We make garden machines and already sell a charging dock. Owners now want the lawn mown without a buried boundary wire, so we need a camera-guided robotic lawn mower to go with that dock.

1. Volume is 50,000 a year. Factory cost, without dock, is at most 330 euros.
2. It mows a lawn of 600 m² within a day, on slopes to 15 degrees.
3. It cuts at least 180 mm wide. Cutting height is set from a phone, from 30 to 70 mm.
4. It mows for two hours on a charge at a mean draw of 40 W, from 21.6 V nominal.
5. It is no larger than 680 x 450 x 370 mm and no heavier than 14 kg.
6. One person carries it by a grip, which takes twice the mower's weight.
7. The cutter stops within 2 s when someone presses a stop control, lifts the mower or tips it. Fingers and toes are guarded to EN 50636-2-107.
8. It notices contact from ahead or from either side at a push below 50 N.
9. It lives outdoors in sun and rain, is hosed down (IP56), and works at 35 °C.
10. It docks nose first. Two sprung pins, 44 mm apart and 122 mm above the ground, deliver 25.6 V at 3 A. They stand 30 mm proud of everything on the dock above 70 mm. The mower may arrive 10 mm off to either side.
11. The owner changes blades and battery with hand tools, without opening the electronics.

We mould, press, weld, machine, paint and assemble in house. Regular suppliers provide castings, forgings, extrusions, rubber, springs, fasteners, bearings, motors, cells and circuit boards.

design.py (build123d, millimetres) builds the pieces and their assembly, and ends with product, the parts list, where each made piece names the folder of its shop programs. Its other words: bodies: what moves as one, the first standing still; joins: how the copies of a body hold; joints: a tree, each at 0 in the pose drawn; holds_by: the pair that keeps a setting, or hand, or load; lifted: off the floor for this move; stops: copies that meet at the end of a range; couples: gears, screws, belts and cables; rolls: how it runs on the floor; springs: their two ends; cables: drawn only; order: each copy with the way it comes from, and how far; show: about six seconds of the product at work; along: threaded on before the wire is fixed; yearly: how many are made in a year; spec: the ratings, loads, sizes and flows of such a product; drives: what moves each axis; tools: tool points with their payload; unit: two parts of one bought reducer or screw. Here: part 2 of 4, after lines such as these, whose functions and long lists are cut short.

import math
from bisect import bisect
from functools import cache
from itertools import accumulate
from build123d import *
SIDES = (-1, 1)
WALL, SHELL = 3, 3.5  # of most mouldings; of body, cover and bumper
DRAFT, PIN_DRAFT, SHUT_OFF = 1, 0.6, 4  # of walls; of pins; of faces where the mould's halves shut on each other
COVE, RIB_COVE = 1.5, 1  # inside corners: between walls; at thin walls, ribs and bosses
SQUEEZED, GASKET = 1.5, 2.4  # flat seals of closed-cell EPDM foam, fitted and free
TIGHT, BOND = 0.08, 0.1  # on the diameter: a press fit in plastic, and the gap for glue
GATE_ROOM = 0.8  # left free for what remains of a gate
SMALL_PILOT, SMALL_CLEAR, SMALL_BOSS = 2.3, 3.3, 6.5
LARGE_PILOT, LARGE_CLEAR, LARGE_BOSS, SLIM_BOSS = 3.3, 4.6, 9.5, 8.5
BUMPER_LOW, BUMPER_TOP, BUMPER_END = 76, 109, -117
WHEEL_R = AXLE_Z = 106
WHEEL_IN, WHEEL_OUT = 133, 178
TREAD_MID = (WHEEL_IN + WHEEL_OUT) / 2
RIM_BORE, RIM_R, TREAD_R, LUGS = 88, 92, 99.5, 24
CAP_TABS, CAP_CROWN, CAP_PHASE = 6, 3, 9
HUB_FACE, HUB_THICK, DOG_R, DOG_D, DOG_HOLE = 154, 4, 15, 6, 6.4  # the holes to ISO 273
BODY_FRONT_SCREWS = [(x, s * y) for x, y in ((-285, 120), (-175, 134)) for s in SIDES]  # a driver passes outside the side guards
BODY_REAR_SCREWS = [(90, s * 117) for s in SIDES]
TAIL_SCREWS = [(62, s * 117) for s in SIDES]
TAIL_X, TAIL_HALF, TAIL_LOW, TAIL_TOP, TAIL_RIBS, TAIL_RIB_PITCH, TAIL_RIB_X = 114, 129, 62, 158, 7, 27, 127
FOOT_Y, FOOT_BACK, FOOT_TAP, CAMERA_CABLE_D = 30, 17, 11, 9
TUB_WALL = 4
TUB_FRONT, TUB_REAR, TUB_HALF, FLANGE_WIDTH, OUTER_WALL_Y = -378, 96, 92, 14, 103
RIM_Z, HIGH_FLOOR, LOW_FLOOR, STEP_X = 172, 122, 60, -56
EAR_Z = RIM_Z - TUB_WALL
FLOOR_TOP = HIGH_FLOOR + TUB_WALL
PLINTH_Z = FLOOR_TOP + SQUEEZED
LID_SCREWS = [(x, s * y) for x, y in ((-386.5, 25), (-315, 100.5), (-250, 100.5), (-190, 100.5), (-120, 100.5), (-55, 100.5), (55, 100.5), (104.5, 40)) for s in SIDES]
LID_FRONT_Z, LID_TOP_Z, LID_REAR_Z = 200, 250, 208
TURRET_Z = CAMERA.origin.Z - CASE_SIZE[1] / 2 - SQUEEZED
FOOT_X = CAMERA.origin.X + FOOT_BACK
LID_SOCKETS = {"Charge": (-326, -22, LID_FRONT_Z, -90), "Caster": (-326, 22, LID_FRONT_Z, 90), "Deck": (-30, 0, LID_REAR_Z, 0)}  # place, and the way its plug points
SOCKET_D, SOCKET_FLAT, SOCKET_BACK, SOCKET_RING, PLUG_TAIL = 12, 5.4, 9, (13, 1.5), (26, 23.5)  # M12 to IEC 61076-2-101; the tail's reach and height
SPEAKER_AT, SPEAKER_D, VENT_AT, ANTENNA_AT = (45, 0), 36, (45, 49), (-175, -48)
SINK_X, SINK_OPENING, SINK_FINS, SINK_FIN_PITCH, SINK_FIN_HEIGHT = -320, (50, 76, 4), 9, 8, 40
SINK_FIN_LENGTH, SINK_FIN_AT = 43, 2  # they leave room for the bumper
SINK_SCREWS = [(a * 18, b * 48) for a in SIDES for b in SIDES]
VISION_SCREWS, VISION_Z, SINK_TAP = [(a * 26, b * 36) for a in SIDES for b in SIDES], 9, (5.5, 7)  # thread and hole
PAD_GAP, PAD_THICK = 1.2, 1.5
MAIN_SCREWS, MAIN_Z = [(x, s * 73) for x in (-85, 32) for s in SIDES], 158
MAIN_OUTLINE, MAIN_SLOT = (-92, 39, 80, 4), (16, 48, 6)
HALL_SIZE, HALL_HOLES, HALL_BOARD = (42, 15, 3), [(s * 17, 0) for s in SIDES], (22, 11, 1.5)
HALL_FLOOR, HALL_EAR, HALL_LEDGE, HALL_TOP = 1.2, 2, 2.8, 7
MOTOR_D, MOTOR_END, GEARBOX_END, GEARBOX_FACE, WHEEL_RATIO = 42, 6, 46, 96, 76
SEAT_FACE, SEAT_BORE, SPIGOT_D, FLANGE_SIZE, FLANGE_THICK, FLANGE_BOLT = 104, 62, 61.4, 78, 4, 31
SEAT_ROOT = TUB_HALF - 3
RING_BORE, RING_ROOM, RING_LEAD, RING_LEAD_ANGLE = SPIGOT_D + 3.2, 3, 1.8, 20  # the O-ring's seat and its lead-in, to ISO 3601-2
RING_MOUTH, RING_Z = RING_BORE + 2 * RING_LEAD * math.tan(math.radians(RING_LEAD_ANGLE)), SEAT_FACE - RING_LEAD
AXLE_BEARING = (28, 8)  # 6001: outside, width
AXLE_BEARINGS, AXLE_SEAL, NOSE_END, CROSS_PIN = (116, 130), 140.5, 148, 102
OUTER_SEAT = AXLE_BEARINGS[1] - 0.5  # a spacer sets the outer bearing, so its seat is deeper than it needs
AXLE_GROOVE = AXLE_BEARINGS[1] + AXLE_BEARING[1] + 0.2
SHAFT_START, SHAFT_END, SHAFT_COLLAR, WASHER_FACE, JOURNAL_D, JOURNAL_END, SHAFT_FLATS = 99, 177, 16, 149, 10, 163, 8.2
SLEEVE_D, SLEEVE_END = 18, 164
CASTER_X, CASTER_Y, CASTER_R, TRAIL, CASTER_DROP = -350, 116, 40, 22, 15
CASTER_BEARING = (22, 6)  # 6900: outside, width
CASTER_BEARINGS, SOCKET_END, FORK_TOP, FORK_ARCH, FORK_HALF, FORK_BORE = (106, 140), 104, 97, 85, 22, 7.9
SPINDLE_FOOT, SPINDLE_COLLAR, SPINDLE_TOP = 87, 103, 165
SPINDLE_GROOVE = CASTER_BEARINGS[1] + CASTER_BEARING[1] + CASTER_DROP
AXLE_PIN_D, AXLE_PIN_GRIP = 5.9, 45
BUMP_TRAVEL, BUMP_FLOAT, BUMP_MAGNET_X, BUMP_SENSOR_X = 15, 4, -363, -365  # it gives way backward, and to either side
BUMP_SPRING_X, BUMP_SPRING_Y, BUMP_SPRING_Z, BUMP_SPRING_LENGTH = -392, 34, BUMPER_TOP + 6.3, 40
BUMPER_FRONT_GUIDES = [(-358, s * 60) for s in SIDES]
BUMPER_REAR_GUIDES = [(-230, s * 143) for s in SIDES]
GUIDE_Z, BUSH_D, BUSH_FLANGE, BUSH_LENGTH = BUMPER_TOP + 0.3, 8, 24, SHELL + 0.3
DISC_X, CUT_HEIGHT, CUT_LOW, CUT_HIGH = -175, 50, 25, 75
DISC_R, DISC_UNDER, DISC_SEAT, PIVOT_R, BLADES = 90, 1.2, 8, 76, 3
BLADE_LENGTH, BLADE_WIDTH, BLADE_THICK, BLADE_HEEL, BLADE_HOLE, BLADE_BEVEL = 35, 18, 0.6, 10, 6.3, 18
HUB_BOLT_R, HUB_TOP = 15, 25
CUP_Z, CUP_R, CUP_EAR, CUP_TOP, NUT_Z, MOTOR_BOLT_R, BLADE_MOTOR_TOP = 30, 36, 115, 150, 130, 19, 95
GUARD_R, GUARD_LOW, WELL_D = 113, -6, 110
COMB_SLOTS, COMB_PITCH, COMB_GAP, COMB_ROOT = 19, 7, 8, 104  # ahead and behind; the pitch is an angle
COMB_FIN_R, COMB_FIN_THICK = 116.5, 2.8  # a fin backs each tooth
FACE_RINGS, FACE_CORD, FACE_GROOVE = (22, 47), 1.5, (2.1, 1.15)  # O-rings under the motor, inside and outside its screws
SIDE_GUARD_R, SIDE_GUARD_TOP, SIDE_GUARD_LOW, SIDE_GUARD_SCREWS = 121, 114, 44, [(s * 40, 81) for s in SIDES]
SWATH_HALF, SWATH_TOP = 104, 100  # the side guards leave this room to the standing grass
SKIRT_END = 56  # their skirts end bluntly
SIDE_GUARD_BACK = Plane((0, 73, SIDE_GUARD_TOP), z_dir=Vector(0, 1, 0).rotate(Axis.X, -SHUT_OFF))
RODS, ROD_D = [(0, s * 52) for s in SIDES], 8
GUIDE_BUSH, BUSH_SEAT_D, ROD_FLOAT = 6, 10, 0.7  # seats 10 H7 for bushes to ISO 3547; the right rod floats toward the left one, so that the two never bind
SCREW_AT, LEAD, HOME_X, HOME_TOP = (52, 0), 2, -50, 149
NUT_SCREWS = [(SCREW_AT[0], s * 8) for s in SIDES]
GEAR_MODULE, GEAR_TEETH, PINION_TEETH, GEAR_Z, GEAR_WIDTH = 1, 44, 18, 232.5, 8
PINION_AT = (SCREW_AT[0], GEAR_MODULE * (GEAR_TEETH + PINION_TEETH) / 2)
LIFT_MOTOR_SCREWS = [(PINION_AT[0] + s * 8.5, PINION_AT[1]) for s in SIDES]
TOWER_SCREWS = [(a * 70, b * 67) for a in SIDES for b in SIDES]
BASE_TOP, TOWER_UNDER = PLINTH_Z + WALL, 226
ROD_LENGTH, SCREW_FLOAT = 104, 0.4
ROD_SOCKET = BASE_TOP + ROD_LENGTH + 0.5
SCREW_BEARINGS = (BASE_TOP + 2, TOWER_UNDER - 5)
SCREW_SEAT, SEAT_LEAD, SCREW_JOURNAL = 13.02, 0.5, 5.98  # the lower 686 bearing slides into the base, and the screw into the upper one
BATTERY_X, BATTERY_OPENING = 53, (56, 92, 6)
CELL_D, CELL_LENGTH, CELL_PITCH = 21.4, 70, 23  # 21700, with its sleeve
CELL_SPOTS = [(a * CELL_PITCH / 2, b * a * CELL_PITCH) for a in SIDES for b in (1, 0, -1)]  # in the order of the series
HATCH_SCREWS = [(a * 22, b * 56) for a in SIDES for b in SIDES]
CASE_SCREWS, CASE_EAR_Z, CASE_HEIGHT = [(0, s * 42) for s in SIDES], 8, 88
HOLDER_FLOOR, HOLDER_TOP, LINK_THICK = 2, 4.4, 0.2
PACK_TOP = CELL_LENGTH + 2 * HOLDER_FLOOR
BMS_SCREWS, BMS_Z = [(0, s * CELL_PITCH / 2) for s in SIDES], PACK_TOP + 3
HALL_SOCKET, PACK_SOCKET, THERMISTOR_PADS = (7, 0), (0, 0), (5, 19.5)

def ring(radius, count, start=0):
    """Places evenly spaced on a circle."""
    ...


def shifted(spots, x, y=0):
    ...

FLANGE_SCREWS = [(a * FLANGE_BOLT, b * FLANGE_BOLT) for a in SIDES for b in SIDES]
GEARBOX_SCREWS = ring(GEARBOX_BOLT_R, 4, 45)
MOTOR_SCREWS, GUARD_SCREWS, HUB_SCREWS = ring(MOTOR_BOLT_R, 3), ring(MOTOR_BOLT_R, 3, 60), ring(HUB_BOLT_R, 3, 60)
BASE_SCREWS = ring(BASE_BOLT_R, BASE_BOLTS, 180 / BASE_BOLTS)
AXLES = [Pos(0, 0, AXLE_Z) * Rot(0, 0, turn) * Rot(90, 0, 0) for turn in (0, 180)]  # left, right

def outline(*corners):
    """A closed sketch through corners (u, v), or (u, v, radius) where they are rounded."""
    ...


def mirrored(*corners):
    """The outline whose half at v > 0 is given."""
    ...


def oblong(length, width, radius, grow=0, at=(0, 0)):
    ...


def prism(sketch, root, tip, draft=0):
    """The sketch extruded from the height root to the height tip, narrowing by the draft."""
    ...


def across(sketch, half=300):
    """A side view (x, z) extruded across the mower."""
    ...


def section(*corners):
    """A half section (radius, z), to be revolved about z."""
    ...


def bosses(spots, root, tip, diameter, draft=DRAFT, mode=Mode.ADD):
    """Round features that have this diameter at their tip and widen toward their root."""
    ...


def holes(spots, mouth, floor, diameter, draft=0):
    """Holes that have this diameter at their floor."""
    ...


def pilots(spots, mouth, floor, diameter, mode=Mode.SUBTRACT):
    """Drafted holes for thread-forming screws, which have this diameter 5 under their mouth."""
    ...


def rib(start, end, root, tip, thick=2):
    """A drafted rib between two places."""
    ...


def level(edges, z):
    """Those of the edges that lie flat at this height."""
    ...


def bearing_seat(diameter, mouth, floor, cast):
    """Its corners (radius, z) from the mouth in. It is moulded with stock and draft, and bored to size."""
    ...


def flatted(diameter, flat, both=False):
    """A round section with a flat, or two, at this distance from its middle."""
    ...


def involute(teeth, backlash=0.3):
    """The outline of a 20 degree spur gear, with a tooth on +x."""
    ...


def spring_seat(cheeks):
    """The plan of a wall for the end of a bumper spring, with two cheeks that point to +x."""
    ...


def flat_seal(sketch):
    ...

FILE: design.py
# ---------------------------------------------------------------- sealed chassis

def tub_plan(grow):
    return mirrored((TUB_FRONT - grow, TUB_HALF + grow, 45 + grow), (TUB_REAR + grow, TUB_HALF + grow, 20 + grow))


def tub_form(depth):
    """The floor is high over the disc and low under the drives."""
    high, low, step = HIGH_FLOOR + depth, LOW_FLOOR + depth, STEP_X + depth
    profile = outline((-500, high), (step - 3, high, 6 + depth), (step, low, 12 - depth), (200, low), (200, 300), (-500, 300))
    with BuildPart() as form:
        add(prism(tub_plan(-depth), RIM_Z, 40, DRAFT))
        add(across(profile), mode=Mode.INTERSECT)
        fillet([e for e in form.faces().sort_by(Axis.Z)[0].edges() if e.center().X > step + 13], 5.5 - depth)
    return form.part


def drive_tube():
    """It stands on the tub's side, along the axle."""
    with BuildPart() as seat:
        bosses([(0, 0)], SEAT_ROOT, SEAT_FACE, 70)
    return seat.part


def drive_seat():
    """Four ribbed bosses round the tube."""
    with BuildPart() as seat:
        bosses(FLANGE_SCREWS, SEAT_ROOT, SEAT_FACE, LARGE_BOSS)
        add([rib((x * 0.75, y * 0.75), (x, y), SEAT_ROOT, SEAT_FACE - 1, 2.6) for x, y in FLANGE_SCREWS])
    return seat.part


def drive_seat_holes():
    with BuildPart() as cores:
        bosses([(0, 0)], SEAT_FACE, TUB_HALF - 10, SEAT_BORE - 0.3, 0.5)
        revolve(section((0, SEAT_FACE), (RING_MOUTH / 2, SEAT_FACE), (RING_BORE / 2, RING_Z, 1), (RING_BORE / 2, RING_Z - RING_ROOM, 0.3), (0, RING_Z - RING_ROOM)))
        pilots(FLANGE_SCREWS, SEAT_FACE, SEAT_FACE - 13, LARGE_PILOT, Mode.ADD)
    return cores.part


def make_tub(cast=False):
    casters = [(CASTER_X, s * CASTER_Y) for s in SIDES]
    caster_sensors = [spot for x, y in casters for spot in shifted(HALL_HOLES, x, y)]
    bump_sensor = [(BUMP_SENSOR_X, x) for x, _ in HALL_HOLES]
    floor_screws = shifted(TOWER_SCREWS + BASE_SCREWS, DISC_X) + shifted(SINK_SCREWS, SINK_X)
    hatch_screws = shifted(HATCH_SCREWS, BATTERY_X)
    guard_screws = [(DISC_X + x, s * y) for x, y in SIDE_GUARD_SCREWS for s in SIDES]
    ears = (mirrored((CASTER_X - 23, CASTER_Y + 19, 16), (CASTER_X + 23, CASTER_Y + 19, 16), (CASTER_X + 42, 100)),
            mirrored((-305, 100), (-292, 130, 8), (-240, 155, 12), (-220, 155, 12), (-166, 143, 8), (-155, 100)),
            mirrored((48, 100), (54, 126, 6), (98, 126, 8), (98, 70)))
    gussets = [((x, s * 89), (x, s * y), z) for s in SIDES for x, y, z in ((-230, 137, 135), (-268, 134, 155), (-190, 142, 155), (76, 124, 160))]
    gussets += [((CASTER_X + 3 + 9 * a, s * 80), (CASTER_X + 7 * a, s * (CASTER_Y - 10)), 130) for s in SIDES for a in SIDES]
    with BuildPart() as tub:
        add(tub_form(0))
        add(prism(tub_plan(FLANGE_WIDTH), RIM_Z, EAR_Z, DRAFT))
        fillet(level(tub.edges(Select.NEW), EAR_Z), COVE)
        add([prism(sketch, RIM_Z, EAR_Z, DRAFT) for sketch in ears])
        add([rib((-326, s * OUTER_WALL_Y), (-48, s * OUTER_WALL_Y), EAR_Z, HIGH_FLOOR - 4, 3.6) for s in SIDES])  # outer walls, which stiffen the nose
        fillet([edge for edge in level(tub.edges(Select.LAST), EAR_Z) if abs(abs(edge.center().Y) - OUTER_WALL_Y) < 2], RIB_COVE)
        add([axle * drive_tube() for axle in AXLES])
        fillet(tub.edges(Select.NEW), COVE)
        bosses(casters, EAR_Z, SOCKET_END, 28, 0.7)
        bosses(BUMPER_REAR_GUIDES, EAR_Z, HIGH_FLOOR, 16)
        fillet([edge for edge in level(tub.edges(), EAR_Z) if edge.is_closed], COVE)
        add([axle * drive_seat() for axle in AXLES])
        add([rib(start, end, EAR_Z, tip, 2.6) for start, end, tip in gussets])
        bosses(LID_SCREWS + TAIL_SCREWS, EAR_Z, TAIL_TOP, LARGE_BOSS)
        bosses(caster_sensors, EAR_Z, RIM_Z - 11, SMALL_BOSS)
        bosses(BUMPER_FRONT_GUIDES + BUMPER_REAR_GUIDES, HIGH_FLOOR + 1, GUIDE_Z, 10.5)
        bosses(floor_screws, HIGH_FLOOR + 1, HIGH_FLOOR - 10, LARGE_BOSS)
        bosses(bump_sensor, HIGH_FLOOR + 1, HIGH_FLOOR - 5, SMALL_BOSS)
        bosses(guard_screws, HIGH_FLOOR + 1, SIDE_GUARD_TOP, LARGE_BOSS)
        add([Pos(BUMP_SPRING_X + BUMP_SPRING_LENGTH, s * BUMP_SPRING_Y) * Rot(0, 0, 180) * prism(spring_seat(6), HIGH_FLOOR + 1, BUMPER_TOP + 1, 0.5) for s in SIDES])
        add([tub_form(TUB_WALL), prism(tub_plan(3.2), RIM_Z + 1, RIM_Z - SQUEEZED)], mode=Mode.SUBTRACT)

        # Inside: stops for the flat seals, and hollow pedestals for the main board
        bosses(floor_screws + guard_screws, FLOOR_TOP - 1, PLINTH_Z, 8.5)
        add([rib((x, -TUB_HALF + 4), (x, TUB_HALF - 4), LOW_FLOOR + 2, LOW_FLOOR + 14, 2.8) for x in (-38, -16, 16)])
        bosses(hatch_screws, LOW_FLOOR + 1, LOW_FLOOR + 15, LARGE_BOSS)
        bosses(bump_sensor, FLOOR_TOP - 1, PLINTH_Z, SMALL_BOSS)
        for spots, floor in ((MAIN_SCREWS[:2], HIGH_FLOOR), (MAIN_SCREWS[2:], LOW_FLOOR)):
            bosses(spots, floor + 1, MAIN_Z - 9, 13)
            holes(spots, floor, MAIN_Z - 12, 7.5, DRAFT)
        bosses(MAIN_SCREWS, MAIN_Z - 10, MAIN_Z, SMALL_BOSS)

        # Openings, seats and screw holes
        add([axle * drive_seat_holes() for axle in AXLES], mode=Mode.SUBTRACT)
        holes([(DISC_X, 0)], HIGH_FLOOR - 1, FLOOR_TOP + 1, WELL_D, DRAFT)
        add([prism(oblong(*SINK_OPENING, at=(SINK_X, 0)), HIGH_FLOOR - 1, FLOOR_TOP + 1, DRAFT),
             prism(oblong(*BATTERY_OPENING, 0.1, (BATTERY_X, 0)), LOW_FLOOR - 1, LOW_FLOOR + TUB_WALL + 1, DRAFT)], mode=Mode.SUBTRACT)
        (lower, upper), (size, width) = CASTER_BEARINGS, CASTER_BEARING
        with Locations(*casters):
            add(Solid.revolve(section((0, SOCKET_END), (11.6, SOCKET_END), *bearing_seat(size, lower, lower + width, cast), (9.9, lower + width), (10.3, upper),
                                      *bearing_seat(size, upper + width, upper, cast)[::-1], (11.3, upper + width + 1), (11.6, RIM_Z), (0, RIM_Z)), 360, Axis.Z), mode=Mode.SUBTRACT)
        holes(BUMPER_REAR_GUIDES, RIM_Z, HIGH_FLOOR + WALL, 10, DRAFT)
        pilots(BUMPER_FRONT_GUIDES + BUMPER_REAR_GUIDES, GUIDE_Z, HIGH_FLOOR, LARGE_PILOT)
        pilots(LID_SCREWS, RIM_Z, TAIL_TOP, LARGE_PILOT)
        pilots(TAIL_SCREWS, TAIL_TOP, RIM_Z, LARGE_PILOT)
        holes(BODY_FRONT_SCREWS + BODY_REAR_SCREWS, RIM_Z, EAR_Z, LARGE_CLEAR)
        pilots(floor_screws, PLINTH_Z, HIGH_FLOOR - 8, LARGE_PILOT)
        pilots(hatch_screws, LOW_FLOOR, LOW_FLOOR + 12.5, LARGE_PILOT)
        pilots(guard_screws, SIDE_GUARD_TOP, SIDE_GUARD_TOP + 11, LARGE_PILOT)
        pilots(caster_sensors, RIM_Z, RIM_Z - 9, SMALL_PILOT)
        pilots(bump_sensor, PLINTH_Z, PLINTH_Z - 8.7, SMALL_PILOT)
        pilots(MAIN_SCREWS, MAIN_Z, MAIN_Z - 9, SMALL_PILOT)
    return tub.part


def frame_sketch(outer, inner):
    with BuildSketch() as frame:
        add(outer)
        add(inner, mode=Mode.SUBTRACT)
    return frame.sketch


def lid_gasket_sketch():
    return frame_sketch(tub_plan(2.6), tub_plan(-TUB_WALL + 0.3))


def sink_gasket_sketch():
    """The tub's four stops locate it."""
    with BuildSketch() as gasket:
        RectangleRounded(62, 112, 6)
        add(oblong(*SINK_OPENING), mode=Mode.SUBTRACT)
        with Locations(*SINK_SCREWS):
            Circle(4.4, mode=Mode.SUBTRACT)
    return gasket.sketch


def hatch_gasket_sketch():
    return frame_sketch(oblong(*BATTERY_OPENING, 5), oblong(*BATTERY_OPENING, 0.5))


def make_lid_gasket():
    return flat_seal(lid_gasket_sketch())


def make_sink_gasket():
    return flat_seal(sink_gasket_sketch())


def make_hatch_gasket():
    return flat_seal(hatch_gasket_sketch())


def lid_roof(depth):
    run = depth * 0.4
    return across(outline((-500, LID_FRONT_Z - depth), (-308 + run, LID_FRONT_Z - depth, 14 + depth), (-264 + run, LID_TOP_Z - depth, 14 - depth),
                          (-94 - run, LID_TOP_Z - depth, 14 - depth), (-64 - run, LID_REAR_Z - depth, 14 + depth), (200, LID_REAR_Z - depth), (200, 100), (-500, 100)))


def lid_form(depth):
    """A dome over the lift, with a turret for the camera."""
    with BuildPart() as form:
        add(prism(tub_plan(-depth), RIM_Z, 270, 3))
        add(lid_roof(depth), mode=Mode.INTERSECT)
        fillet([e for e in form.faces().sort_by(Axis.Z)[-1].edges() if abs(e.center().Y) > 50], 8 - depth)
        add(prism(oblong(32, 88, 8, -depth, (FOOT_X, 0)), LID_TOP_Z - 6, TURRET_Z - depth, 2))
        fillet(form.edges(Select.NEW), COVE + depth)
        fillet(form.faces().sort_by(Axis.Z)[-1].edges(), COVE if depth else 3)
    return form.part


def make_lid():
    feet, rear_under = [(FOOT_X, s * FOOT_Y) for s in SIDES], LID_REAR_Z - TUB_WALL
    with BuildPart() as ribs:
        add([rib((start, s * y), (84, s * y), LID_FRONT_Z - 2, LID_TOP_Z + 12, 2.9) for start, y in ((FOOT_X + 10, 28), (-306, 70)) for s in SIDES])
        add(lid_roof(-10), mode=Mode.INTERSECT)
    with BuildPart() as lid:
        add(lid_form(0))
        add(prism(tub_plan(FLANGE_WIDTH), RIM_Z, RIM_Z + TUB_WALL, DRAFT))
        fillet(level(lid.edges(Select.NEW), RIM_Z + TUB_WALL), COVE)
        add(ribs.part)
        bosses(feet, TURRET_Z, TURRET_Z + SQUEEZED, 7)
        add(lid_form(TUB_WALL), mode=Mode.SUBTRACT)
        bosses([SPEAKER_AT], LID_REAR_Z, LID_REAR_Z + 3, SPEAKER_D)  # a kerb keeps water out of the grille
        holes([SPEAKER_AT], LID_REAR_Z + 3, LID_REAR_Z, SPEAKER_D - 4.4, DRAFT)
        bosses([SPEAKER_AT], rear_under, rear_under - 4, SPEAKER_D + 4.4)
        holes([SPEAKER_AT], rear_under - 4, rear_under, SPEAKER_D + 0.3, DRAFT)
        holes([SPEAKER_AT, VENT_AT, *shifted(ring(6.5, 6) + ring(13, 12), *SPEAKER_AT)], LID_REAR_Z, rear_under, 4, DRAFT)
        add([Pos(x, y) * Rot(0, 0, turn) * prism(flatted(SOCKET_D + 0.35, SOCKET_FLAT + 0.2), z, z - TUB_WALL, DRAFT) for x, y, z, turn in LID_SOCKETS.values()], mode=Mode.SUBTRACT)
        holes([(FOOT_X, 0)], TURRET_Z, TURRET_Z - TUB_WALL, CAMERA_CABLE_D, DRAFT)
        holes(feet, TURRET_Z + SQUEEZED, TURRET_Z - TUB_WALL, 3.4)
        holes(LID_SCREWS, RIM_Z + TUB_WALL, RIM_Z, LARGE_CLEAR)
    return lid.part


def hall_pocket():
    return prism(oblong(*HALL_BOARD, 0.3), HALL_TOP, HALL_LEDGE, DRAFT)


def make_hall_case():
    """The board lies face down on its ledge, and is potted from behind together with its lead."""
    with BuildPart() as case:
        add(prism(oblong(*HALL_SIZE), 0, HALL_EAR, DRAFT))
        add(prism(oblong(*HALL_BOARD, 1.8), HALL_EAR, HALL_TOP, DRAFT))
        add([hall_pocket(), prism(oblong(*HALL_BOARD, -0.7), HALL_LEDGE, HALL_FLOOR, DRAFT)], mode=Mode.SUBTRACT)
        holes(HALL_HOLES, HALL_EAR, 0, SMALL_CLEAR)
    return case.part


def make_heat_sink(cast=False):
    """Its fins stand in the draught between the casters."""
    pitch = [(SINK_FIN_AT, (k - SINK_FINS // 2) * SINK_FIN_PITCH) for k in range(SINK_FINS)]
    with BuildPart() as sink:
        add(prism(oblong(62, 108, 6), 0, WALL, 1.5))
        add([prism(oblong(SINK_FIN_LENGTH, 4.2, 1.7, at=spot), 0, -SINK_FIN_HEIGHT, 1.7) for spot in pitch])
        add(prism(oblong(36, 36, 3), WALL, VISION_Z - 3 - PAD_GAP, 5))
        bosses(VISION_SCREWS, WALL, VISION_Z, 7, 3)
        holes(SINK_SCREWS, WALL, 0, LARGE_CLEAR, 3)
        if not cast:
            holes(VISION_SCREWS, VISION_Z, VISION_Z - SINK_TAP[0], 3)
            holes(VISION_SCREWS, VISION_Z, VISION_Z - SINK_TAP[1], 2.5)
    return sink.part


# ---------------------------------------------------------------- wheel drives and wheels

def make_drive_flange(cast=False):
    """It carries the wheel on two 6001 bearings, and the gearbox on its spigot. A collar pushes the O-ring past the tub's lead-in."""
    inner, outer = AXLE_BEARINGS
    plate, spigot, (size, width) = SEAT_FACE + FLANGE_THICK, SPIGOT_D / 2, AXLE_BEARING
    with BuildPart() as flange:
        add(prism(oblong(FLANGE_SIZE, FLANGE_SIZE, 8), SEAT_FACE, plate, DRAFT))
        bosses([(0, 0)], plate, NOSE_END, 34.2, PIN_DRAFT)
        bosses([(0, 0)], SEAT_FACE, GEARBOX_FACE, 34.6)
        revolve(section((0, GEARBOX_FACE), (14.4, GEARBOX_FACE), (14.15, inner - 0.5), *bearing_seat(size, inner, inner + width, cast), (12.9, inner + width),
                        (13, OUTER_SEAT), *bearing_seat(size, outer + width, OUTER_SEAT, cast)[::-1], (14.25, AXLE_SEAL), (14.86, AXLE_SEAL), (15, NOSE_END - 0.5),
                        (15.5, NOSE_END), (0, NOSE_END)), mode=Mode.SUBTRACT)
        revolve(section((RING_MOUTH / 2 - 0.4, SEAT_FACE), (RING_BORE / 2 - 0.4, RING_Z), (spigot, RING_Z, 0.3), (spigot, RING_Z - RING_ROOM),
                        (spigot - 0.1, GEARBOX_FACE + 1.4), (spigot - 0.6, GEARBOX_FACE), (27.8, GEARBOX_FACE), (27.6, SEAT_FACE)))
        fillet([edge for edge in level(flange.edges(), SEAT_FACE) if edge.is_closed and 15 < edge.radius < spigot], COVE)
        bosses(GEARBOX_SCREWS, SEAT_FACE + 1, GEARBOX_FACE, 7)
        for turn in range(0, 360, 60):
            with BuildPart(mode=Mode.PRIVATE) as gusset:
                add(rib((16, 0), (36, 0), plate, NOSE_END - 8, 2.8))
                add(across(outline((0, plate), (36, plate), (36, plate + 2), (17, NOSE_END - 9), (0, NOSE_END - 9))), mode=Mode.INTERSECT)
            add(Rot(0, 0, turn) * gusset.part)
        roots = [edge for edge in level(flange.edges(), plate) if math.hypot(edge.center().X, edge.center().Y) < 37]
        fillet(roots + flange.edges().filter_by(GeomType.BSPLINE).filter_by_position(Axis.Z, plate, NOSE_END), COVE)
        pilots(GEARBOX_SCREWS, GEARBOX_FACE, plate - 1.8, SMALL_PILOT)
        holes(FLANGE_SCREWS, plate, SEAT_FACE, LARGE_CLEAR)
    return flange.part


CIRCLIP_12, SHAFT_RELIEF, SHAFT_BORE = (11.5, 1.1), (6, 3), (8, 15)  # groove to DIN 471; thread relief; bore for the gearbox's shaft
SHAFT_DRILL_POINT, PIN_SLOT = 1.4, (3.1, 5.5)


def make_wheel_shaft():
    """The gearbox's cross pin drives it by the slot in its collar, and two flats on its journal drive the wheel."""
    groove, relief_end, floor = AXLE_GROOVE, JOURNAL_END + SHAFT_RELIEF[1], SHAFT_START + SHAFT_BORE[1] + 0.6
    collar, journal = SHAFT_COLLAR / 2, JOURNAL_D / 2
    with BuildPart() as shaft:
        revolve(section((0, floor + SHAFT_DRILL_POINT), (SHAFT_BORE[0] / 2 - 0.1, floor), (SHAFT_BORE[0] / 2 - 0.1, SHAFT_START),
                        (collar - 0.5, SHAFT_START), (collar, SHAFT_START + 0.5), (collar, AXLE_BEARINGS[0]), (6, AXLE_BEARINGS[0]), (6, groove),
                        (CIRCLIP_12[0] / 2, groove), (CIRCLIP_12[0] / 2, groove + CIRCLIP_12[1]), (6, groove + CIRCLIP_12[1]), (6, WASHER_FACE - 0.6), (5.85, WASHER_FACE),
                        (journal, WASHER_FACE), (journal, JOURNAL_END - 0.5), (journal - 0.5, JOURNAL_END), (SHAFT_RELIEF[0] / 2, JOURNAL_END),
                        (SHAFT_RELIEF[0] / 2, relief_end), (4, relief_end), (4, SHAFT_END - 0.7), (3.3, SHAFT_END), (0, SHAFT_END)))
        holes([(0, 0)], SHAFT_START, SHAFT_START + SHAFT_BORE[1], SHAFT_BORE[0])
        with Locations(*[(s * (SHAFT_FLATS / 2 + 2), 0, WASHER_FACE) for s in SIDES]):
            Box(4, 14, JOURNAL_END - WASHER_FACE, align=(Align.CENTER, Align.CENTER, Align.MIN), mode=Mode.SUBTRACT)
        with Locations((0, 0, SHAFT_START)):
            Box(2 * SHAFT_COLLAR, PIN_SLOT[0], 2 * PIN_SLOT[1], mode=Mode.SUBTRACT)
    return shaft.part


DRIVE_WASHER_D = 44


def make_drive_washer():
    """Its sleeve centres the wheel, and takes the nut's force past the nylon to the shaft's shoulder."""
    thick, length = HUB_FACE - WASHER_FACE, SLEEVE_END - WASHER_FACE
    with BuildPart() as washer:
        bosses([(0, 0)], 0, thick, DRIVE_WASHER_D, 0)
        bosses([(0, 0)], thick, length, SLEEVE_D, 0)
        add(prism(flatted(JOURNAL_D + 0.06, SHAFT_FLATS / 2 + 0.04, both=True), 0, length), mode=Mode.SUBTRACT)
        holes(ring(DOG_R, 3, 90), thick, 0, DOG_HOLE)
    return washer.part


RIM_IN, RIM_TAPER, TAB_SEAT = WHEEL_IN + 3, 0.7, WHEEL_OUT - 2
HOOK_WIDTH, HOOK_LEDGE, HOOK_TIP, BARB = 14, WHEEL_OUT - 13, WHEEL_OUT - 17.5, 1


def round_rim(shape):
    """A shape at each of the cap's hooks, which lie between its tabs."""
    return [Rot(0, 0, 360 * (k + 0.5) / CAP_TABS) * shape for k in range(CAP_TABS)]


def hook_channels():
    """They run through the web and up the rim, and end in the ledges for the cap's hooks."""
    depth, width, outer = 3.6, HOOK_WIDTH + 1.2, RIM_BORE + 0.8
    lean, draft = ((HOOK_LEDGE - RIM_IN) * math.tan(math.radians(angle)) for angle in (SHUT_OFF, RIM_TAPER))
    ends = ((depth + lean + draft, width + 2 * lean, outer + draft, RIM_IN), (depth, width, outer, HOOK_LEDGE))
    return round_rim(Solid.make_loft([(Pos(0, 0, z) * oblong(a, b, 0.8, at=(r - a / 2, 0))).outer_wire() for a, b, r, z in ends], ruled=True))


def make_wheel_hub():
    """The edge of its rim shows round the cap, notched for the cap's tabs."""
    web, bore = HUB_FACE + HUB_THICK, SLEEVE_D / 2 + 0.05
    with BuildPart() as hub:
        revolve(section((bore, HUB_FACE + 0.5), (bore + 0.5, HUB_FACE), (RIM_BORE - 0.4, HUB_FACE, 1.5), (RIM_BORE + 0.1, RIM_IN), (RIM_R - RIM_TAPER, RIM_IN), (RIM_R, TAB_SEAT), (RIM_R, WHEEL_OUT),
                        (RIM_BORE, WHEEL_OUT), (RIM_BORE - 0.4, web, 1.5), (bore + 4.1, web), (bore + 4, SLEEVE_END), (bore, SLEEVE_END)))
        revolve(section((26.5, HUB_FACE), (26.8, RIM_IN + 4), (28.9, RIM_IN + 4), (29.2, HUB_FACE)))
        bosses(ring(DOG_R, 3, 90), HUB_FACE, HUB_FACE - 4, DOG_D - 0.15)
        for start, root, tip in ((28, HUB_FACE, RIM_IN + 3), (12, web, SLEEVE_END - 0.5)):
            add([rib(a, b, root, tip, 2.8) for a, b in zip(ring(start, 12, 15), ring(RIM_BORE + 1, 12, 15))])
        add(hook_channels(), mode=Mode.SUBTRACT)
        with PolarLocations(RIM_BORE + 2, CAP_TABS), Locations((0, 0, WHEEL_OUT)):
            Box(8, 5.4, 2 * (WHEEL_OUT - TAB_SEAT), mode=Mode.SUBTRACT)
    return hub.part


def make_tyre():
    """Two staggered rows of lugs."""
    tread = section((RIM_R + 2, WHEEL_IN + 0.6), (RIM_R + 7, WHEEL_IN + 1), (WHEEL_R - 0.6, WHEEL_IN + 5), (WHEEL_R, TREAD_MID),
                    (WHEEL_R - 0.6, WHEEL_OUT - 5), (RIM_R + 7, WHEEL_OUT - 1), (RIM_R + 2, WHEEL_OUT - 0.6))
    with BuildPart() as lug:
        add(prism(mirrored((RIM_R + 2, 6.6), (WHEEL_R + 2, 4.6)), TREAD_MID, WHEEL_OUT, 2))
        add(Rot(0, 0, 180) * Solid.revolve(tread, 360, Axis.Z), mode=Mode.INTERSECT)
    rows = (lug.part, Rot(0, 0, 180 / LUGS) * lug.part.mirror(Plane.XY.offset(TREAD_MID)))
    with BuildPart() as tyre:
        revolve(section((RIM_BORE + 2.2, RIM_IN), (RIM_BORE + 2.4, WHEEL_IN), (TREAD_R - 3, WHEEL_IN), (TREAD_R - 0.5, WHEEL_IN + 5), (TREAD_R, TREAD_MID),
                        (TREAD_R - 0.5, WHEEL_OUT - 5), (TREAD_R - 3, WHEEL_OUT), (RIM_R, WHEEL_OUT), (RIM_R, TAB_SEAT), (RIM_R - RIM_TAPER, RIM_IN)))
        add([Rot(0, 0, 360 * k / LUGS) * row for row in rows for k in range(LUGS)])
    return tyre.part


def hook_way():
    return prism(Pos(RIM_BORE, 0) * Face.make_rect(12, HOOK_WIDTH), TAB_SEAT, HOOK_TIP, 3)


def make_wheel_cap():
    """A screwdriver frees its hooks from behind, through the channels of the hub."""
    edge, thick, tab_end = RIM_BORE - 0.4, 2, RIM_R - GATE_ROOM
    hook = section((edge, TAB_SEAT), (edge + 0.1, HOOK_LEDGE - 0.25), (edge + 0.1 + BARB, HOOK_LEDGE - 0.25), (edge + 0.1 + BARB, HOOK_LEDGE - 1.1),
                   (edge - 0.3, HOOK_TIP), (edge - 1.7, HOOK_TIP), (edge - 2, TAB_SEAT))
    with BuildPart() as cap:
        with BuildSketch(Plane.XZ):
            with BuildLine():
                TangentArc((0, WHEEL_OUT + CAP_CROWN), (edge - 0.05, WHEEL_OUT), tangent=(1, 0))
                Polyline((edge - 0.05, WHEEL_OUT), (edge, TAB_SEAT), (edge - 3, WHEEL_OUT - thick))
                TangentArc((0, WHEEL_OUT + CAP_CROWN - thick - 0.6), (edge - 3, WHEEL_OUT - thick), tangent=(1, 0))
                Line((0, WHEEL_OUT + CAP_CROWN - thick - 0.6), (0, WHEEL_OUT + CAP_CROWN))
            make_face()
        revolve()
        add(round_rim(Rot(0, 0, -30) * Solid.revolve(hook, 60, Axis.Z) & hook_way()))
        with PolarLocations((edge - 1 + tab_end) / 2, CAP_TABS), Locations((0, 0, TAB_SEAT)):
            Box(tab_end - edge + 1, 5, 1.9, align=(Align.CENTER, Align.CENTER, Align.MIN))
    return cap.part


# ---------------------------------------------------------------- casters

def fork_outside():
    with BuildPart() as outside:
        add(prism(oblong(50, 2 * FORK_HALF + 0.4, 2, at=(9.5, 0)), 20, FORK_TOP, 0.6))
        fillet(outside.faces().sort_by(Axis.Z)[-1].edges(), 1.2)
        bosses([(0, 0)], FORK_TOP, SPINDLE_COLLAR, 15)
    return outside.part


def fork_hollow():
    """The room for the wheel, and all that lies under the cheeks."""
    under = outline((-60, 84), (-14, 84), (TRAIL - 8, CASTER_R - 11, 9), (TRAIL + 7.5, CASTER_R - 11, 9), (33, FORK_ARCH), (90, FORK_ARCH), (90, 0), (-60, 0))
    with BuildPart() as hollow:
        add(prism(oblong(42.5, 2 * FORK_HALF - 7.4, 1, at=(9.5, 0)), 20, FORK_TOP - 4, 0.6))
        holes([(0, 0)], FORK_TOP, SPINDLE_FOOT - 3, 15, DRAFT)
        add([rib((-14, 0), (32, 0), FORK_TOP, SPINDLE_FOOT - 2, 2.6), rib((0, -20), (0, 20), FORK_TOP, SPINDLE_FOOT - 2, 2.6)], mode=Mode.SUBTRACT)
        add(across(under, 80))
    return hollow.part


def fork_window():
    """The wheel runs out at the back."""
    return prism(oblong(20, 2 * FORK_HALF - 7.6, 1, at=(32, 0)), 22, FORK_ARCH, 0.6)


def fork_socket(cast):
    """It is cored, then drilled to size for the spindle's knurl."""
    with BuildPart() as socket:
        bosses([(0, 0)], SPINDLE_COLLAR, SPINDLE_FOOT - 3, *((6.8, DRAFT) if cast else (FORK_BORE, 0)))
    return socket.part


def make_caster_fork(cast=False):
    with BuildPart() as fork:
        add(fork_outside())
        add([fork_hollow(), fork_window(), fork_socket(cast)], mode=Mode.SUBTRACT)
        with Locations((TRAIL, 0, CASTER_R)):
            Cylinder(3, 60, rotation=(90, 0, 0), mode=Mode.SUBTRACT)
    return fork.part


CASTER_RIM, CASTER_HALF = 34, 15


def make_caster_wheel():
    half = [(3.2, 17.4), (6, 17.4), (6.4, 1.5, 1), (CASTER_RIM - 3.2, 1.5, 1), (CASTER_RIM - 2.8, CASTER_HALF), (CASTER_RIM - 0.4, CASTER_HALF)]
    with BuildPart() as wheel:
        revolve(section(*half, (CASTER_RIM, 0), *[(r, -z, *more) for r, z, *more in half[::-1]], (3.02, 0)))
        add([rib(a, b, s * 1, s * 11, 1.8) for s in SIDES for a, b in zip(ring(5, 6), ring(CASTER_RIM - 2, 6))])
    return wheel.part


def make_caster_tyre():
    with BuildPart() as tyre:
        with BuildSketch(Plane.XZ):
            with BuildLine():
                ThreePointArc((CASTER_R - 3.5, -CASTER_HALF), (CASTER_R, 0), (CASTER_R - 3.5, CASTER_HALF))
                Polyline((CASTER_R - 3.5, CASTER_HALF), (CASTER_RIM - 0.4, CASTER_HALF), (CASTER_RIM, 0), (CASTER_RIM - 0.4, -CASTER_HALF), (CASTER_R - 3.5, -CASTER_HALF))
            make_face()
        revolve()
    return tyre.part


SPINDLE_D, CIRCLIP_8, COLLAR_D = 7.94, (7.6, 0.9), 12  # it slides in the polymer liners of two 6900 bearings; groove to DIN 471


def make_caster_spindle():
    """Its foot is knurled."""
    r, groove, top = SPINDLE_D / 2, CIRCLIP_8[0] / 2, SPINDLE_GROOVE + CIRCLIP_8[1]
    with BuildPart() as spindle:
        revolve(section((0, SPINDLE_FOOT), (r - 0.5, SPINDLE_FOOT), (r, SPINDLE_FOOT + 1), (r, SPINDLE_COLLAR), (COLLAR_D / 2, SPINDLE_COLLAR, 0.4), (COLLAR_D / 2, CASTER_BEARINGS[0], 0.4),
                        (r, CASTER_BEARINGS[0]), (r, SPINDLE_GROOVE), (groove, SPINDLE_GROOVE), (groove, top), (r, top), (r, SPINDLE_TOP - 1), (r - 0.5, SPINDLE_TOP), (0, SPINDLE_TOP)))
    return spindle.part

AXLE_HEAD, AXLE_TIP, E_CLIP = (10, 2), 3.5, (5, 0.75)  # groove to DIN 6799


def make_caster_axle():
    """z = 0 lies under its head."""
    r, end = AXLE_PIN_D / 2, -AXLE_PIN_GRIP - AXLE_TIP
    with BuildPart() as axle:
        revolve(section((0, AXLE_HEAD[1]), (AXLE_HEAD[0] / 2, AXLE_HEAD[1], 0.6), (AXLE_HEAD[0] / 2, 0), (r, 0), (r, -AXLE_PIN_GRIP), (E_CLIP[0] / 2, -AXLE_PIN_GRIP),
                        (E_CLIP[0] / 2, -AXLE_PIN_GRIP - E_CLIP[1]), (r, -AXLE_PIN_GRIP - E_CLIP[1]), (r, end + 0.6), (r - 0.4, end), (0, end)))
    return axle.part


# ---------------------------------------------------------------- cutting unit and lift

BLADE_CORNERS = [(x, y, 0.8) for x, y in ((-BLADE_HEEL, -BLADE_WIDTH / 2), (BLADE_LENGTH - BLADE_HEEL, -BLADE_WIDTH / 2),
                                          (BLADE_LENGTH - BLADE_HEEL, BLADE_WIDTH / 2), (-BLADE_HEEL, BLADE_WIDTH / 2))]


def make_blade():
    """Both long edges cut, so that the disc may run either way."""
    run = 1.2 * BLADE_THICK / math.tan(math.radians(BLADE_BEVEL))
    with BuildPart() as blade:
        extrude(outline(*BLADE_CORNERS), BLADE_THICK)
        holes([(0, 0)], BLADE_THICK, 0, BLADE_HOLE)
        add([Plane.YZ * prism(outline((s * BLADE_WIDTH / 2, 0), (s * (BLADE_WIDTH / 2 - run), 1.2 * BLADE_THICK), (s * BLADE_WIDTH / 2, 1.2 * BLADE_THICK)), -40, 40)
             for s in SIDES], mode=Mode.SUBTRACT)
    return blade.part


BLADE_SCREW_HEAD, BLADE_SCREW_SHOULDER, BLADE_SCREW_THREAD, BLADE_SCREW_SOCKET, BLADE_SCREW_RELIEF = (9, 2.8), 6, 7, (3, 2), (3.1, 1.1)


def make_blade_screw():
    """M4; its shoulder leaves the blade free, and the relief lets the shoulder seat."""
    head, height, tip = BLADE_SCREW_HEAD[0] / 2, BLADE_SCREW_HEAD[1], DISC_UNDER + BLADE_SCREW_THREAD
    shoulder, neck, start = BLADE_SCREW_SHOULDER / 2, BLADE_SCREW_RELIEF[0] / 2, DISC_UNDER + BLADE_SCREW_RELIEF[1]
    with BuildPart() as screw:
        revolve(section((0, -height), (head, -height, 1), (head, 0), (shoulder, 0), (shoulder, DISC_UNDER), (neck, DISC_UNDER), (neck, start), (2, start),
                        (2, tip - 0.4), (1.6, tip), (0, tip)))
        with BuildSketch(Plane.XY.offset(-height)):
            RegularPolygon(BLADE_SCREW_SOCKET[0] / 2, 6, major_radius=False)
        extrude(amount=BLADE_SCREW_SOCKET[1], mode=Mode.SUBTRACT)
    return screw.part


def make_disc():
    top, seat_top, pivots = DISC_UNDER + WALL, DISC_SEAT + WALL, ring(PIVOT_R, BLADES)
    with BuildPart() as disc:
        revolve(section((8.2, DISC_SEAT), (26, DISC_SEAT, 6), (44, DISC_UNDER, 9), (DISC_R - 0.2, DISC_UNDER, 2), (DISC_R, DISC_UNDER + 8), (DISC_R - 2.5, DISC_UNDER + 8),
                        (DISC_R - 2.8, top, 1), (44.6, top, 6), (26.6, seat_top, 9), (8.2, seat_top)))
        add([rib(a, b, top - 1, top + 4) for a, b in zip(ring(41, 2 * BLADES), ring(DISC_R - 1.5, 2 * BLADES))])
        bosses(pivots, top - 1, DISC_UNDER + 8, 11)
        holes(pivots, DISC_UNDER, DISC_UNDER + 8, 5)
        holes(HUB_SCREWS, DISC_SEAT, seat_top, 4.4)
    return disc.part


SHAFT_FLAT = 3.5  # from the middle of the blade motor's 8 mm shaft end; the hub is drawn against the shoulder of its 10 mm shaft


def make_disc_hub(cast=False):
    face = DISC_SEAT + WALL
    with BuildPart() as hub:
        revolve(section((0, DISC_SEAT), (7.9, DISC_SEAT), (8.1, face), (21, face), (20.8, face + 5, 1), (9, face + 5, 1.5), (8.6, HUB_TOP, 0.6), (0, HUB_TOP)))
        if cast:
            holes([(0, 0)], HUB_TOP, DISC_SEAT, 5, 1.5)
        else:
            add(prism(flatted(8, SHAFT_FLAT), DISC_SEAT, HUB_TOP), mode=Mode.SUBTRACT)
            holes(HUB_SCREWS, face, face + 5, 4)
    return hub.part


def round_combs(shape, count):
    """So many copies of a shape in each comb."""
    return [Rot(0, 0, end + (k - (count - 1) / 2) * COMB_PITCH) * shape for end in (0, 180) for k in range(count)]


def disc_guard_outside():
    top = CUP_Z - SQUEEZED
    with BuildPart() as fin:
        add(rib((90, 0), (COMB_FIN_R + 1, 0), GUARD_LOW, top + 1, COMB_FIN_THICK))
        add(across(outline((92, GUARD_LOW), (COMB_FIN_R, GUARD_LOW), (COMB_FIN_R - 1, 12, 12), (101, top + 1, 8), (92, top - 1))), mode=Mode.INTERSECT)
    with BuildPart() as outside:
        revolve(section((0, GUARD_LOW), (GUARD_R + 0.5, GUARD_LOW), (GUARD_R, 5, 6), (97.6, top, 14), (27, top), (26.5, CUP_Z), (0, CUP_Z)))
        add([rib(a, b, top - 1, top + 3.5) for a, b in zip(ring(60, 12), ring(88, 12))])
        add(round_combs(fin.part, COMB_SLOTS - 1))
    return outside.part


def disc_guard_hollow():
    under = CUP_Z - SQUEEZED - WALL
    with BuildPart() as hollow:
        revolve(section((0, GUARD_LOW), (GUARD_R - 3.4, GUARD_LOW), (GUARD_R - 4, 4.6, 3), (96, under, 11), (0, under)))
        add(prism(Face.make_rect(600, 600), GUARD_LOW - 60, GUARD_LOW))
    return hollow.part


def disc_guard_openings():
    under, slot = CUP_Z - SQUEEZED - WALL, prism(oblong(20, COMB_GAP, 1.5, at=(COMB_ROOT + 10, 0)), 22, GUARD_LOW - 1, DRAFT)
    with BuildPart() as openings:
        add(round_combs(slot, COMB_SLOTS))
        bosses([(0, 0)], CUP_Z + 1, under - 1, 22.4)
        bosses(MOTOR_SCREWS, CUP_Z + 1, under - 1, 9)
        bosses(GUARD_SCREWS, CUP_Z + 1, under - 1, 4.4)
    return openings.part


def make_disc_guard():
    """It rides with the disc, so that its skirt ends under the blades at every height of cut. The grass passes through its two combs, and a finger doesn't."""
    with BuildPart() as guard:
        add(disc_guard_outside())
        add([disc_guard_hollow(), disc_guard_openings()], mode=Mode.SUBTRACT)
    return guard.part


def side_guard_hollow():
    with BuildPart() as hollow:
        bosses([(0, 0)], SIDE_GUARD_LOW, SIDE_GUARD_TOP - WALL, 2 * (SIDE_GUARD_R - SHELL))
        fillet(level(hollow.edges(), SIDE_GUARD_TOP - WALL), COVE)
        add(Plane.YZ * prism(outline((0, SIDE_GUARD_LOW), (SWATH_HALF + 1, SIDE_GUARD_LOW), (SWATH_HALF, SWATH_TOP, 15), (0, SWATH_TOP)), -200, 200))
        add([across(outline((s * SKIRT_END, SIDE_GUARD_LOW), (s * (SKIRT_END + 4), SWATH_TOP, 12), (s * 200, SWATH_TOP), (s * 200, SIDE_GUARD_LOW))) for s in SIDES])
    return hollow.part


def make_side_guard():
    """A fixed skirt beside the swath keeps toes from under the disc guard when the cut is high."""
    with BuildPart() as guard:
        bosses([(0, 0)], SIDE_GUARD_LOW, SIDE_GUARD_TOP, 2 * SIDE_GUARD_R)
        fillet(guard.faces().sort_by(Axis.Z)[-1].edges(), 4)
        add([Rot(0, 0, turn) * rib((SIDE_GUARD_R - 1, 0), (SIDE_GUARD_R + 7, 0), SIDE_GUARD_LOW, BUMPER_TOP - 12, 2.6) for turn in range(66, 115, 12)])
        add(side_guard_hollow(), mode=Mode.SUBTRACT)
        split(bisect_by=SIDE_GUARD_BACK)
        holes(SIDE_GUARD_SCREWS, SIDE_GUARD_TOP, SIDE_GUARD_TOP - WALL, LARGE_CLEAR)
    return guard.part


def make_motor_cup(cast=False):
    """It carries the blade motor, and rides on the rods. The two seats on each rod are cored, then reamed in one pass."""
    rim, floor, half, depth = CUP_EAR + WALL, CUP_Z + WALL, FACE_GROOVE[0] / 2, FACE_GROOVE[1]
    ears = mirrored((HOME_X - 9, 9, 8), (-30, 27, 20), (-11, 62, 9), (11, 62, 9), (28, 30, 20), (42, 13, 6), (SCREW_AT[0] + 10, 13, 7))
    with BuildPart() as cup:
        bosses([(0, 0)], CUP_EAR, CUP_Z, 2 * CUP_R, 0.7)
        fillet(level(cup.edges(), CUP_Z), 2 * COVE)
        bosses([(0, 0)], CUP_EAR, rim, 2 * CUP_R + 3)
        add(prism(ears, CUP_EAR, rim, DRAFT))
        fillet(cup.faces().filter_by(Plane.XY).sort_by(Axis.Z)[1].inner_wires().edges(), COVE)
        bosses([(0, 0)], CUP_Z, CUP_Z - 3.5, 22)
        bosses(RODS, rim, CUP_TOP, 16)
        bosses([(HOME_X, 0)], rim, HOME_TOP, 14)
        fillet([edge for wire in cup.faces().filter_by_position(Axis.Z, rim - 0.01, rim + 0.01).sort_by(SortBy.AREA)[-1].inner_wires() for edge in wire.edges()], RIB_COVE)
        bosses([SCREW_AT], rim, NUT_Z, 15)
        bosses(NUT_SCREWS, rim, NUT_Z, SMALL_BOSS)
        add([rib((x, y * 0.67), (x, y * 0.88), rim, CUP_TOP - 14, 2.4) for x, y in RODS])
        add(rib((CUP_R - 1.5, 0), (SCREW_AT[0] - 6, 0), rim, NUT_Z - 3, 2.4))
        holes([(0, 0)], rim, floor, 2 * (CUP_R - WALL), 0.7)
        fillet(level(cup.edges(), floor), COVE)
        holes([(0, 0)], floor, floor - 5, 15.8)
        holes([(0, 0)], floor, CUP_Z - 4, 11.5)
        holes(MOTOR_SCREWS + GUARD_SCREWS, floor, CUP_Z, 4.4)
        for middle in ((bore + FACE_CORD) / 2 for bore in FACE_RINGS):
            revolve(section((middle - half - 0.05, floor), (middle + half + 0.05, floor), (middle + half, floor - depth), (middle - half, floor - depth)), mode=Mode.SUBTRACT)
        holes(RODS, CUP_TOP, CUP_EAR, *((8.6, PIN_DRAFT) if cast else (BUSH_SEAT_D, 0)))
        holes([(HOME_X, 0)], HOME_TOP, rim, 8.4, PIN_DRAFT)
        holes([(HOME_X, 0)], HOME_TOP, HOME_TOP - 5, 10 + BOND)
        holes([SCREW_AT], NUT_Z, CUP_EAR, 10.3, PIN_DRAFT)
        pilots(NUT_SCREWS, NUT_Z, NUT_Z - 11, SMALL_PILOT)
    return cup.part


BELLOWS_FOLDS, BELLOWS_R, BELLOWS_WALL, FOLD_R = 4, (39, 51.6), 1.2, 0.6
BELLOWS_FLANGE, BELLOWS_BEAD = 1.4, 0.5
BELLOWS_FOOT = CUT_HEIGHT + CUP_Z - SQUEEZED


def bellows_inside():
    """The corners (radius, z) of its inner face, from the foot up."""
    low, high = BELLOWS_FOOT + 3, FLOOR_TOP - 1
    return [(BELLOWS_R[k % 2], low + (high - low) * k / (2 * BELLOWS_FOLDS - 1)) for k in range(2 * BELLOWS_FOLDS)]


def make_bellows():
    """Its foot is clamped by the guard, and its collar by the lift base. Each seals on a narrow bead."""
    first, *folds, last = bellows_inside()
    flank, foot, collar = 2.25 * BELLOWS_WALL, BELLOWS_FOOT + BELLOWS_FLANGE, FLOOR_TOP + BELLOWS_FLANGE
    inside = [first, *[(r, z, FOLD_R + BELLOWS_WALL * (k % 2)) for k, (r, z) in enumerate(folds)], last]
    outside = [(first[0] + flank, first[1]), *[(r + flank, z, FOLD_R + BELLOWS_WALL * (1 - k % 2)) for k, (r, z) in enumerate(folds)], (last[0] + flank, last[1])]

    def bead(r, z):
        return (r + 0.9, z), (r + 0.4, z + BELLOWS_BEAD), (r - 0.4, z + BELLOWS_BEAD), (r - 0.9, z)

    with BuildPart() as bellows:
        revolve(section((28, BELLOWS_FOOT), (outside[0][0], BELLOWS_FOOT), *outside, (outside[-1][0], FLOOR_TOP), (61, FLOOR_TOP), (61, collar), *bead(58, collar),
                        (last[0], collar), *inside[::-1], (first[0], foot), *bead(31, foot), (28, foot)))
    return bellows.part


def floating_socket(mouth, floor):
    """The oblong room for one end of the right rod."""
    with BuildSketch() as socket, Locations(RODS[1]):
        SlotOverall(ROD_D + 0.1 + ROD_FLOAT, ROD_D + 0.1, rotation=90)
    return prism(socket.sketch.face(), mouth, floor)


def make_lift_base():
    stop, seat = CUT_LOW + CUP_EAR, SCREW_BEARINGS[0]
    with BuildPart() as base:
        add(prism(oblong(156, 150, 8), PLINTH_Z, BASE_TOP, DRAFT))
        bosses([(0, 0)], BASE_TOP, BASE_TOP + 6, 83)
        bosses(RODS, BASE_TOP, stop, 14)
        fillet([edge for edge in level(base.edges(), BASE_TOP) if edge.is_closed], RIB_COVE)
        bosses([SCREW_AT], BASE_TOP, seat + 5, 19)
        add([rib(a, b, BASE_TOP, BASE_TOP + 5) for a, b in zip(ring(40, 4, 45), ring(72, 4, 45))])
        holes([(0, 0)], BASE_TOP + 6, PLINTH_Z, 78, DRAFT)
        holes(RODS[:1], stop, BASE_TOP, ROD_D - TIGHT)
        add(floating_socket(stop, BASE_TOP), mode=Mode.SUBTRACT)
        holes([SCREW_AT], seat + 5, seat, SCREW_SEAT)
        holes([SCREW_AT], seat + 5, seat + 5 - SEAT_LEAD, SCREW_SEAT, 45)
        holes([SCREW_AT], seat, BASE_TOP, 10.6)
        holes(TOWER_SCREWS + BASE_SCREWS, BASE_TOP, PLINTH_Z, LARGE_CLEAR)
    return base.part


TOWER_PLAN = (144, 138, 34)


def tower_outside():
    with BuildPart() as outside:
        add(prism(oblong(*TOWER_PLAN), BASE_TOP, TOWER_UNDER + WALL, DRAFT))
        fillet(outside.faces().sort_by(Axis.Z)[-1].edges(), COVE + WALL)
        bosses(RODS, TOWER_UNDER + WALL, ROD_SOCKET + WALL, 14)
        fillet([edge for edge in level(outside.edges(), TOWER_UNDER + WALL) if edge.is_closed], COVE)
        add([prism(oblong(30, 28, 7, at=(x - math.copysign(8, x), y - math.copysign(7, y))), BASE_TOP, BASE_TOP + WALL, DRAFT) for x, y in TOWER_SCREWS])
    return outside.part


def tower_hollow():
    stop, sensor = CUT_HIGH + CUP_TOP, [(HOME_X, x) for x, _ in HALL_HOLES]
    with BuildPart() as hollow:
        add(prism(oblong(*TOWER_PLAN, -WALL), BASE_TOP, TOWER_UNDER, DRAFT))
        add(prism(Face.make_rect(400, 400), BASE_TOP - 60, BASE_TOP))
        holes([SCREW_AT], TOWER_UNDER, SCREW_BEARINGS[1], 19, DRAFT)
        fillet(level(hollow.edges(), TOWER_UNDER), COVE)
        holes(RODS, TOWER_UNDER, stop, 14, DRAFT)
        holes(sensor, TOWER_UNDER, TOWER_UNDER - 8, SMALL_BOSS, DRAFT)
        bosses(RODS[:1], stop - 1, ROD_SOCKET, ROD_D + 0.1, 0)
        add(floating_socket(stop - 1, ROD_SOCKET))
        bosses([SCREW_AT], SCREW_BEARINGS[1] - 1, TOWER_UNDER, 13 - TIGHT, 0)
    return hollow.part


def tower_arches():
    arch = outline((-36, BASE_TOP - 1), (36, BASE_TOP - 1), (30, TOWER_UNDER - 18, 16), (-30, TOWER_UNDER - 18, 16))
    return [Rot(0, 0, turn) * (Plane.XZ * prism(arch, 63, 200)) for turn in range(0, 360, 90)]


def tower_openings():
    top = TOWER_UNDER + WALL
    with BuildPart() as openings:
        bosses([(-5, 0)], top + 1, TOWER_UNDER - 1, 60)
        bosses([SCREW_AT], top + 1, TOWER_UNDER - 1, 10.6, 0)
        bosses([PINION_AT], top + 1, TOWER_UNDER - 1, 7.2, 0)
        bosses(LIFT_MOTOR_SCREWS, top + 1, TOWER_UNDER - 1, 3.3, 0)
        bosses([(HOME_X, x) for x, _ in HALL_HOLES], top + 1, top - 9, SMALL_PILOT, 0)
        bosses(TOWER_SCREWS, BASE_TOP + WALL + 1, BASE_TOP - 1, LARGE_CLEAR, 0)
    return openings.part


def make_lift_tower():
    with BuildPart() as tower:
        add(tower_outside())
        add([tower_hollow(), *tower_arches(), tower_openings()], mode=Mode.SUBTRACT)
    return tower.part


def make_guide_rod():
    with BuildPart() as rod:
        Cylinder(ROD_D / 2, ROD_LENGTH, align=(Align.CENTER, Align.CENTER, Align.MIN))
        chamfer(rod.edges().filter_by(GeomType.CIRCLE), 0.5)
    return rod.part


def make_lift_gear():
    rim = GEAR_MODULE * GEAR_TEETH / 2 - 4
    with BuildPart() as gear:
        extrude(involute(GEAR_TEETH), GEAR_WIDTH)
        for face, web in ((0, 2.7), (GEAR_WIDTH, GEAR_WIDTH - 2.7)):
            revolve(section((5.6, face), (rim, face), (rim - 0.2, web), (5.8, web)), mode=Mode.SUBTRACT)
        add(prism(flatted(6 - TIGHT, 2.45), 0, GEAR_WIDTH), mode=Mode.SUBTRACT)
    return gear.part


def make_lift_pinion():
    with BuildPart() as pinion:
        extrude(involute(PINION_TEETH), GEAR_WIDTH)
        revolve(section((3.7, GEAR_WIDTH), (5.9, GEAR_WIDTH), (5.7, 3), (3.9, 3)), mode=Mode.SUBTRACT)
        add(prism(flatted(4 - TIGHT, 1.5), 0, GEAR_WIDTH), mode=Mode.SUBTRACT)
    return pinion.part


# ---------------------------------------------------------------- battery

HOLDER_PLAN = (2 * CELL_PITCH + 2, 3 * CELL_PITCH + 2, CELL_PITCH / 2 + 1)


def make_battery_hatch():
    """Two ribs keep it flat on its gasket, and locate the cells."""
    with BuildPart() as hatch:
        add(prism(oblong(68, 126, 8), 0, -TUB_WALL, DRAFT))
        bosses(HATCH_SCREWS, 0, SQUEEZED, 8.5)
        add([rib((s * 25.8, -41), (s * 25.8, 41), 0, CASE_EAR_Z - 0.3, 2.6) for s in SIDES])
        bosses(CASE_SCREWS, 0, CASE_EAR_Z, SMALL_BOSS)
        pilots(CASE_SCREWS, CASE_EAR_Z, -0.5, SMALL_PILOT)
        holes(HATCH_SCREWS, SQUEEZED, -TUB_WALL, LARGE_CLEAR)
    return hatch.part


def make_battery_case():
    """Four ribs in its roof hold the cells down on the hatch. The pack's socket stands out through the roof, with room for the plug's latch."""
    foot, roof = CASE_EAR_Z, CASE_HEIGHT - 2
    with BuildPart() as case:
        add(prism(oblong(*HOLDER_PLAN, 2.9), foot, CASE_HEIGHT, 0.5))
        fillet(case.faces().sort_by(Axis.Z)[-1].edges(), RIB_COVE + CASE_HEIGHT - roof)
        add(prism(oblong(12, 2 * CASE_SCREWS[1][1] + 7, 4), foot, foot + 2, DRAFT))
        add(prism(oblong(*HOLDER_PLAN, 0.9), foot, roof, 0.5), mode=Mode.SUBTRACT)
        fillet(level(case.edges(), roof), RIB_COVE)
        add([rib((a * 7, b * 32), (a * 16, b * 32), roof, PACK_TOP, 1.6) for a in SIDES for b in SIDES])
        holes(CASE_SCREWS, foot + 2, foot, SMALL_CLEAR)
        add(prism(oblong(18, 22, 2, at=PACK_SOCKET), CASE_HEIGHT, roof), mode=Mode.SUBTRACT)
    return case.part


def make_cell_holder():
    """One at each end of the cells; z = 0 is its outer face."""
    with BuildPart() as holder:
        add(prism(oblong(*HOLDER_PLAN), 0, HOLDER_TOP, DRAFT))
        holes(CELL_SPOTS, HOLDER_TOP, HOLDER_FLOOR, CELL_D + 0.4, DRAFT)
        bosses(BMS_SCREWS, HOLDER_TOP, 8.5, SMALL_BOSS)
        add([prism(Pos(s * CELL_PITCH / 2, 0) * Face.make_rect(9, 2 * CELL_PITCH + 10), 0, HOLDER_FLOOR) for s in SIDES], mode=Mode.SUBTRACT)
        add([prism(Pos(0, s * CELL_PITCH) * Face.make_rect(CELL_PITCH, 9), 0, HOLDER_FLOOR) for s in SIDES], mode=Mode.SUBTRACT)
        for way in (*(Pos(s * CELL_PITCH / 2, -CELL_PITCH / 2) * Rot(0, 0, 90 - 90 * s) for s in SIDES), Pos(0, CELL_PITCH) * Rot(0, 0, 90)):  # for the balance leads
            add([way * prism(Pos(9, 0) * Face.make_rect(10, 2.4), 0, HOLDER_FLOOR),
                 way * prism(Pos(11, 0) * Face.make_rect(8, 2.6), HOLDER_TOP, 0, DRAFT)], mode=Mode.SUBTRACT)
        pilots(BMS_SCREWS, 0, 8.5, SMALL_PILOT)
    return holder.part


LINK_SIZE = (CELL_PITCH + 8, 8, 1.5)


def make_cell_link():
    with BuildPart() as link:
        extrude(oblong(*LINK_SIZE), LINK_THICK)
    return link.part


TAB_FOOT, TAB_LEG, TAB_BEND = 8, 8.5, 0.4


def make_cell_tab():
    """Its foot is welded to an end cell, and its leg, which stands on x = 0, is soldered into the battery board."""
    half = LINK_THICK / 2
    with BuildPart() as tab:
        add(across(outline((TAB_FOOT, 0), (-half, 0, TAB_BEND + LINK_THICK), (-half, TAB_LEG), (half, TAB_LEG), (half, LINK_THICK, TAB_BEND), (TAB_FOOT, LINK_THICK)), LINK_SIZE[1] / 2))
    return tab.part


# ---------------------------------------------------------------- bare circuit boards

MAIN_X = (MAIN_OUTLINE[0] + MAIN_OUTLINE[1]) / 2
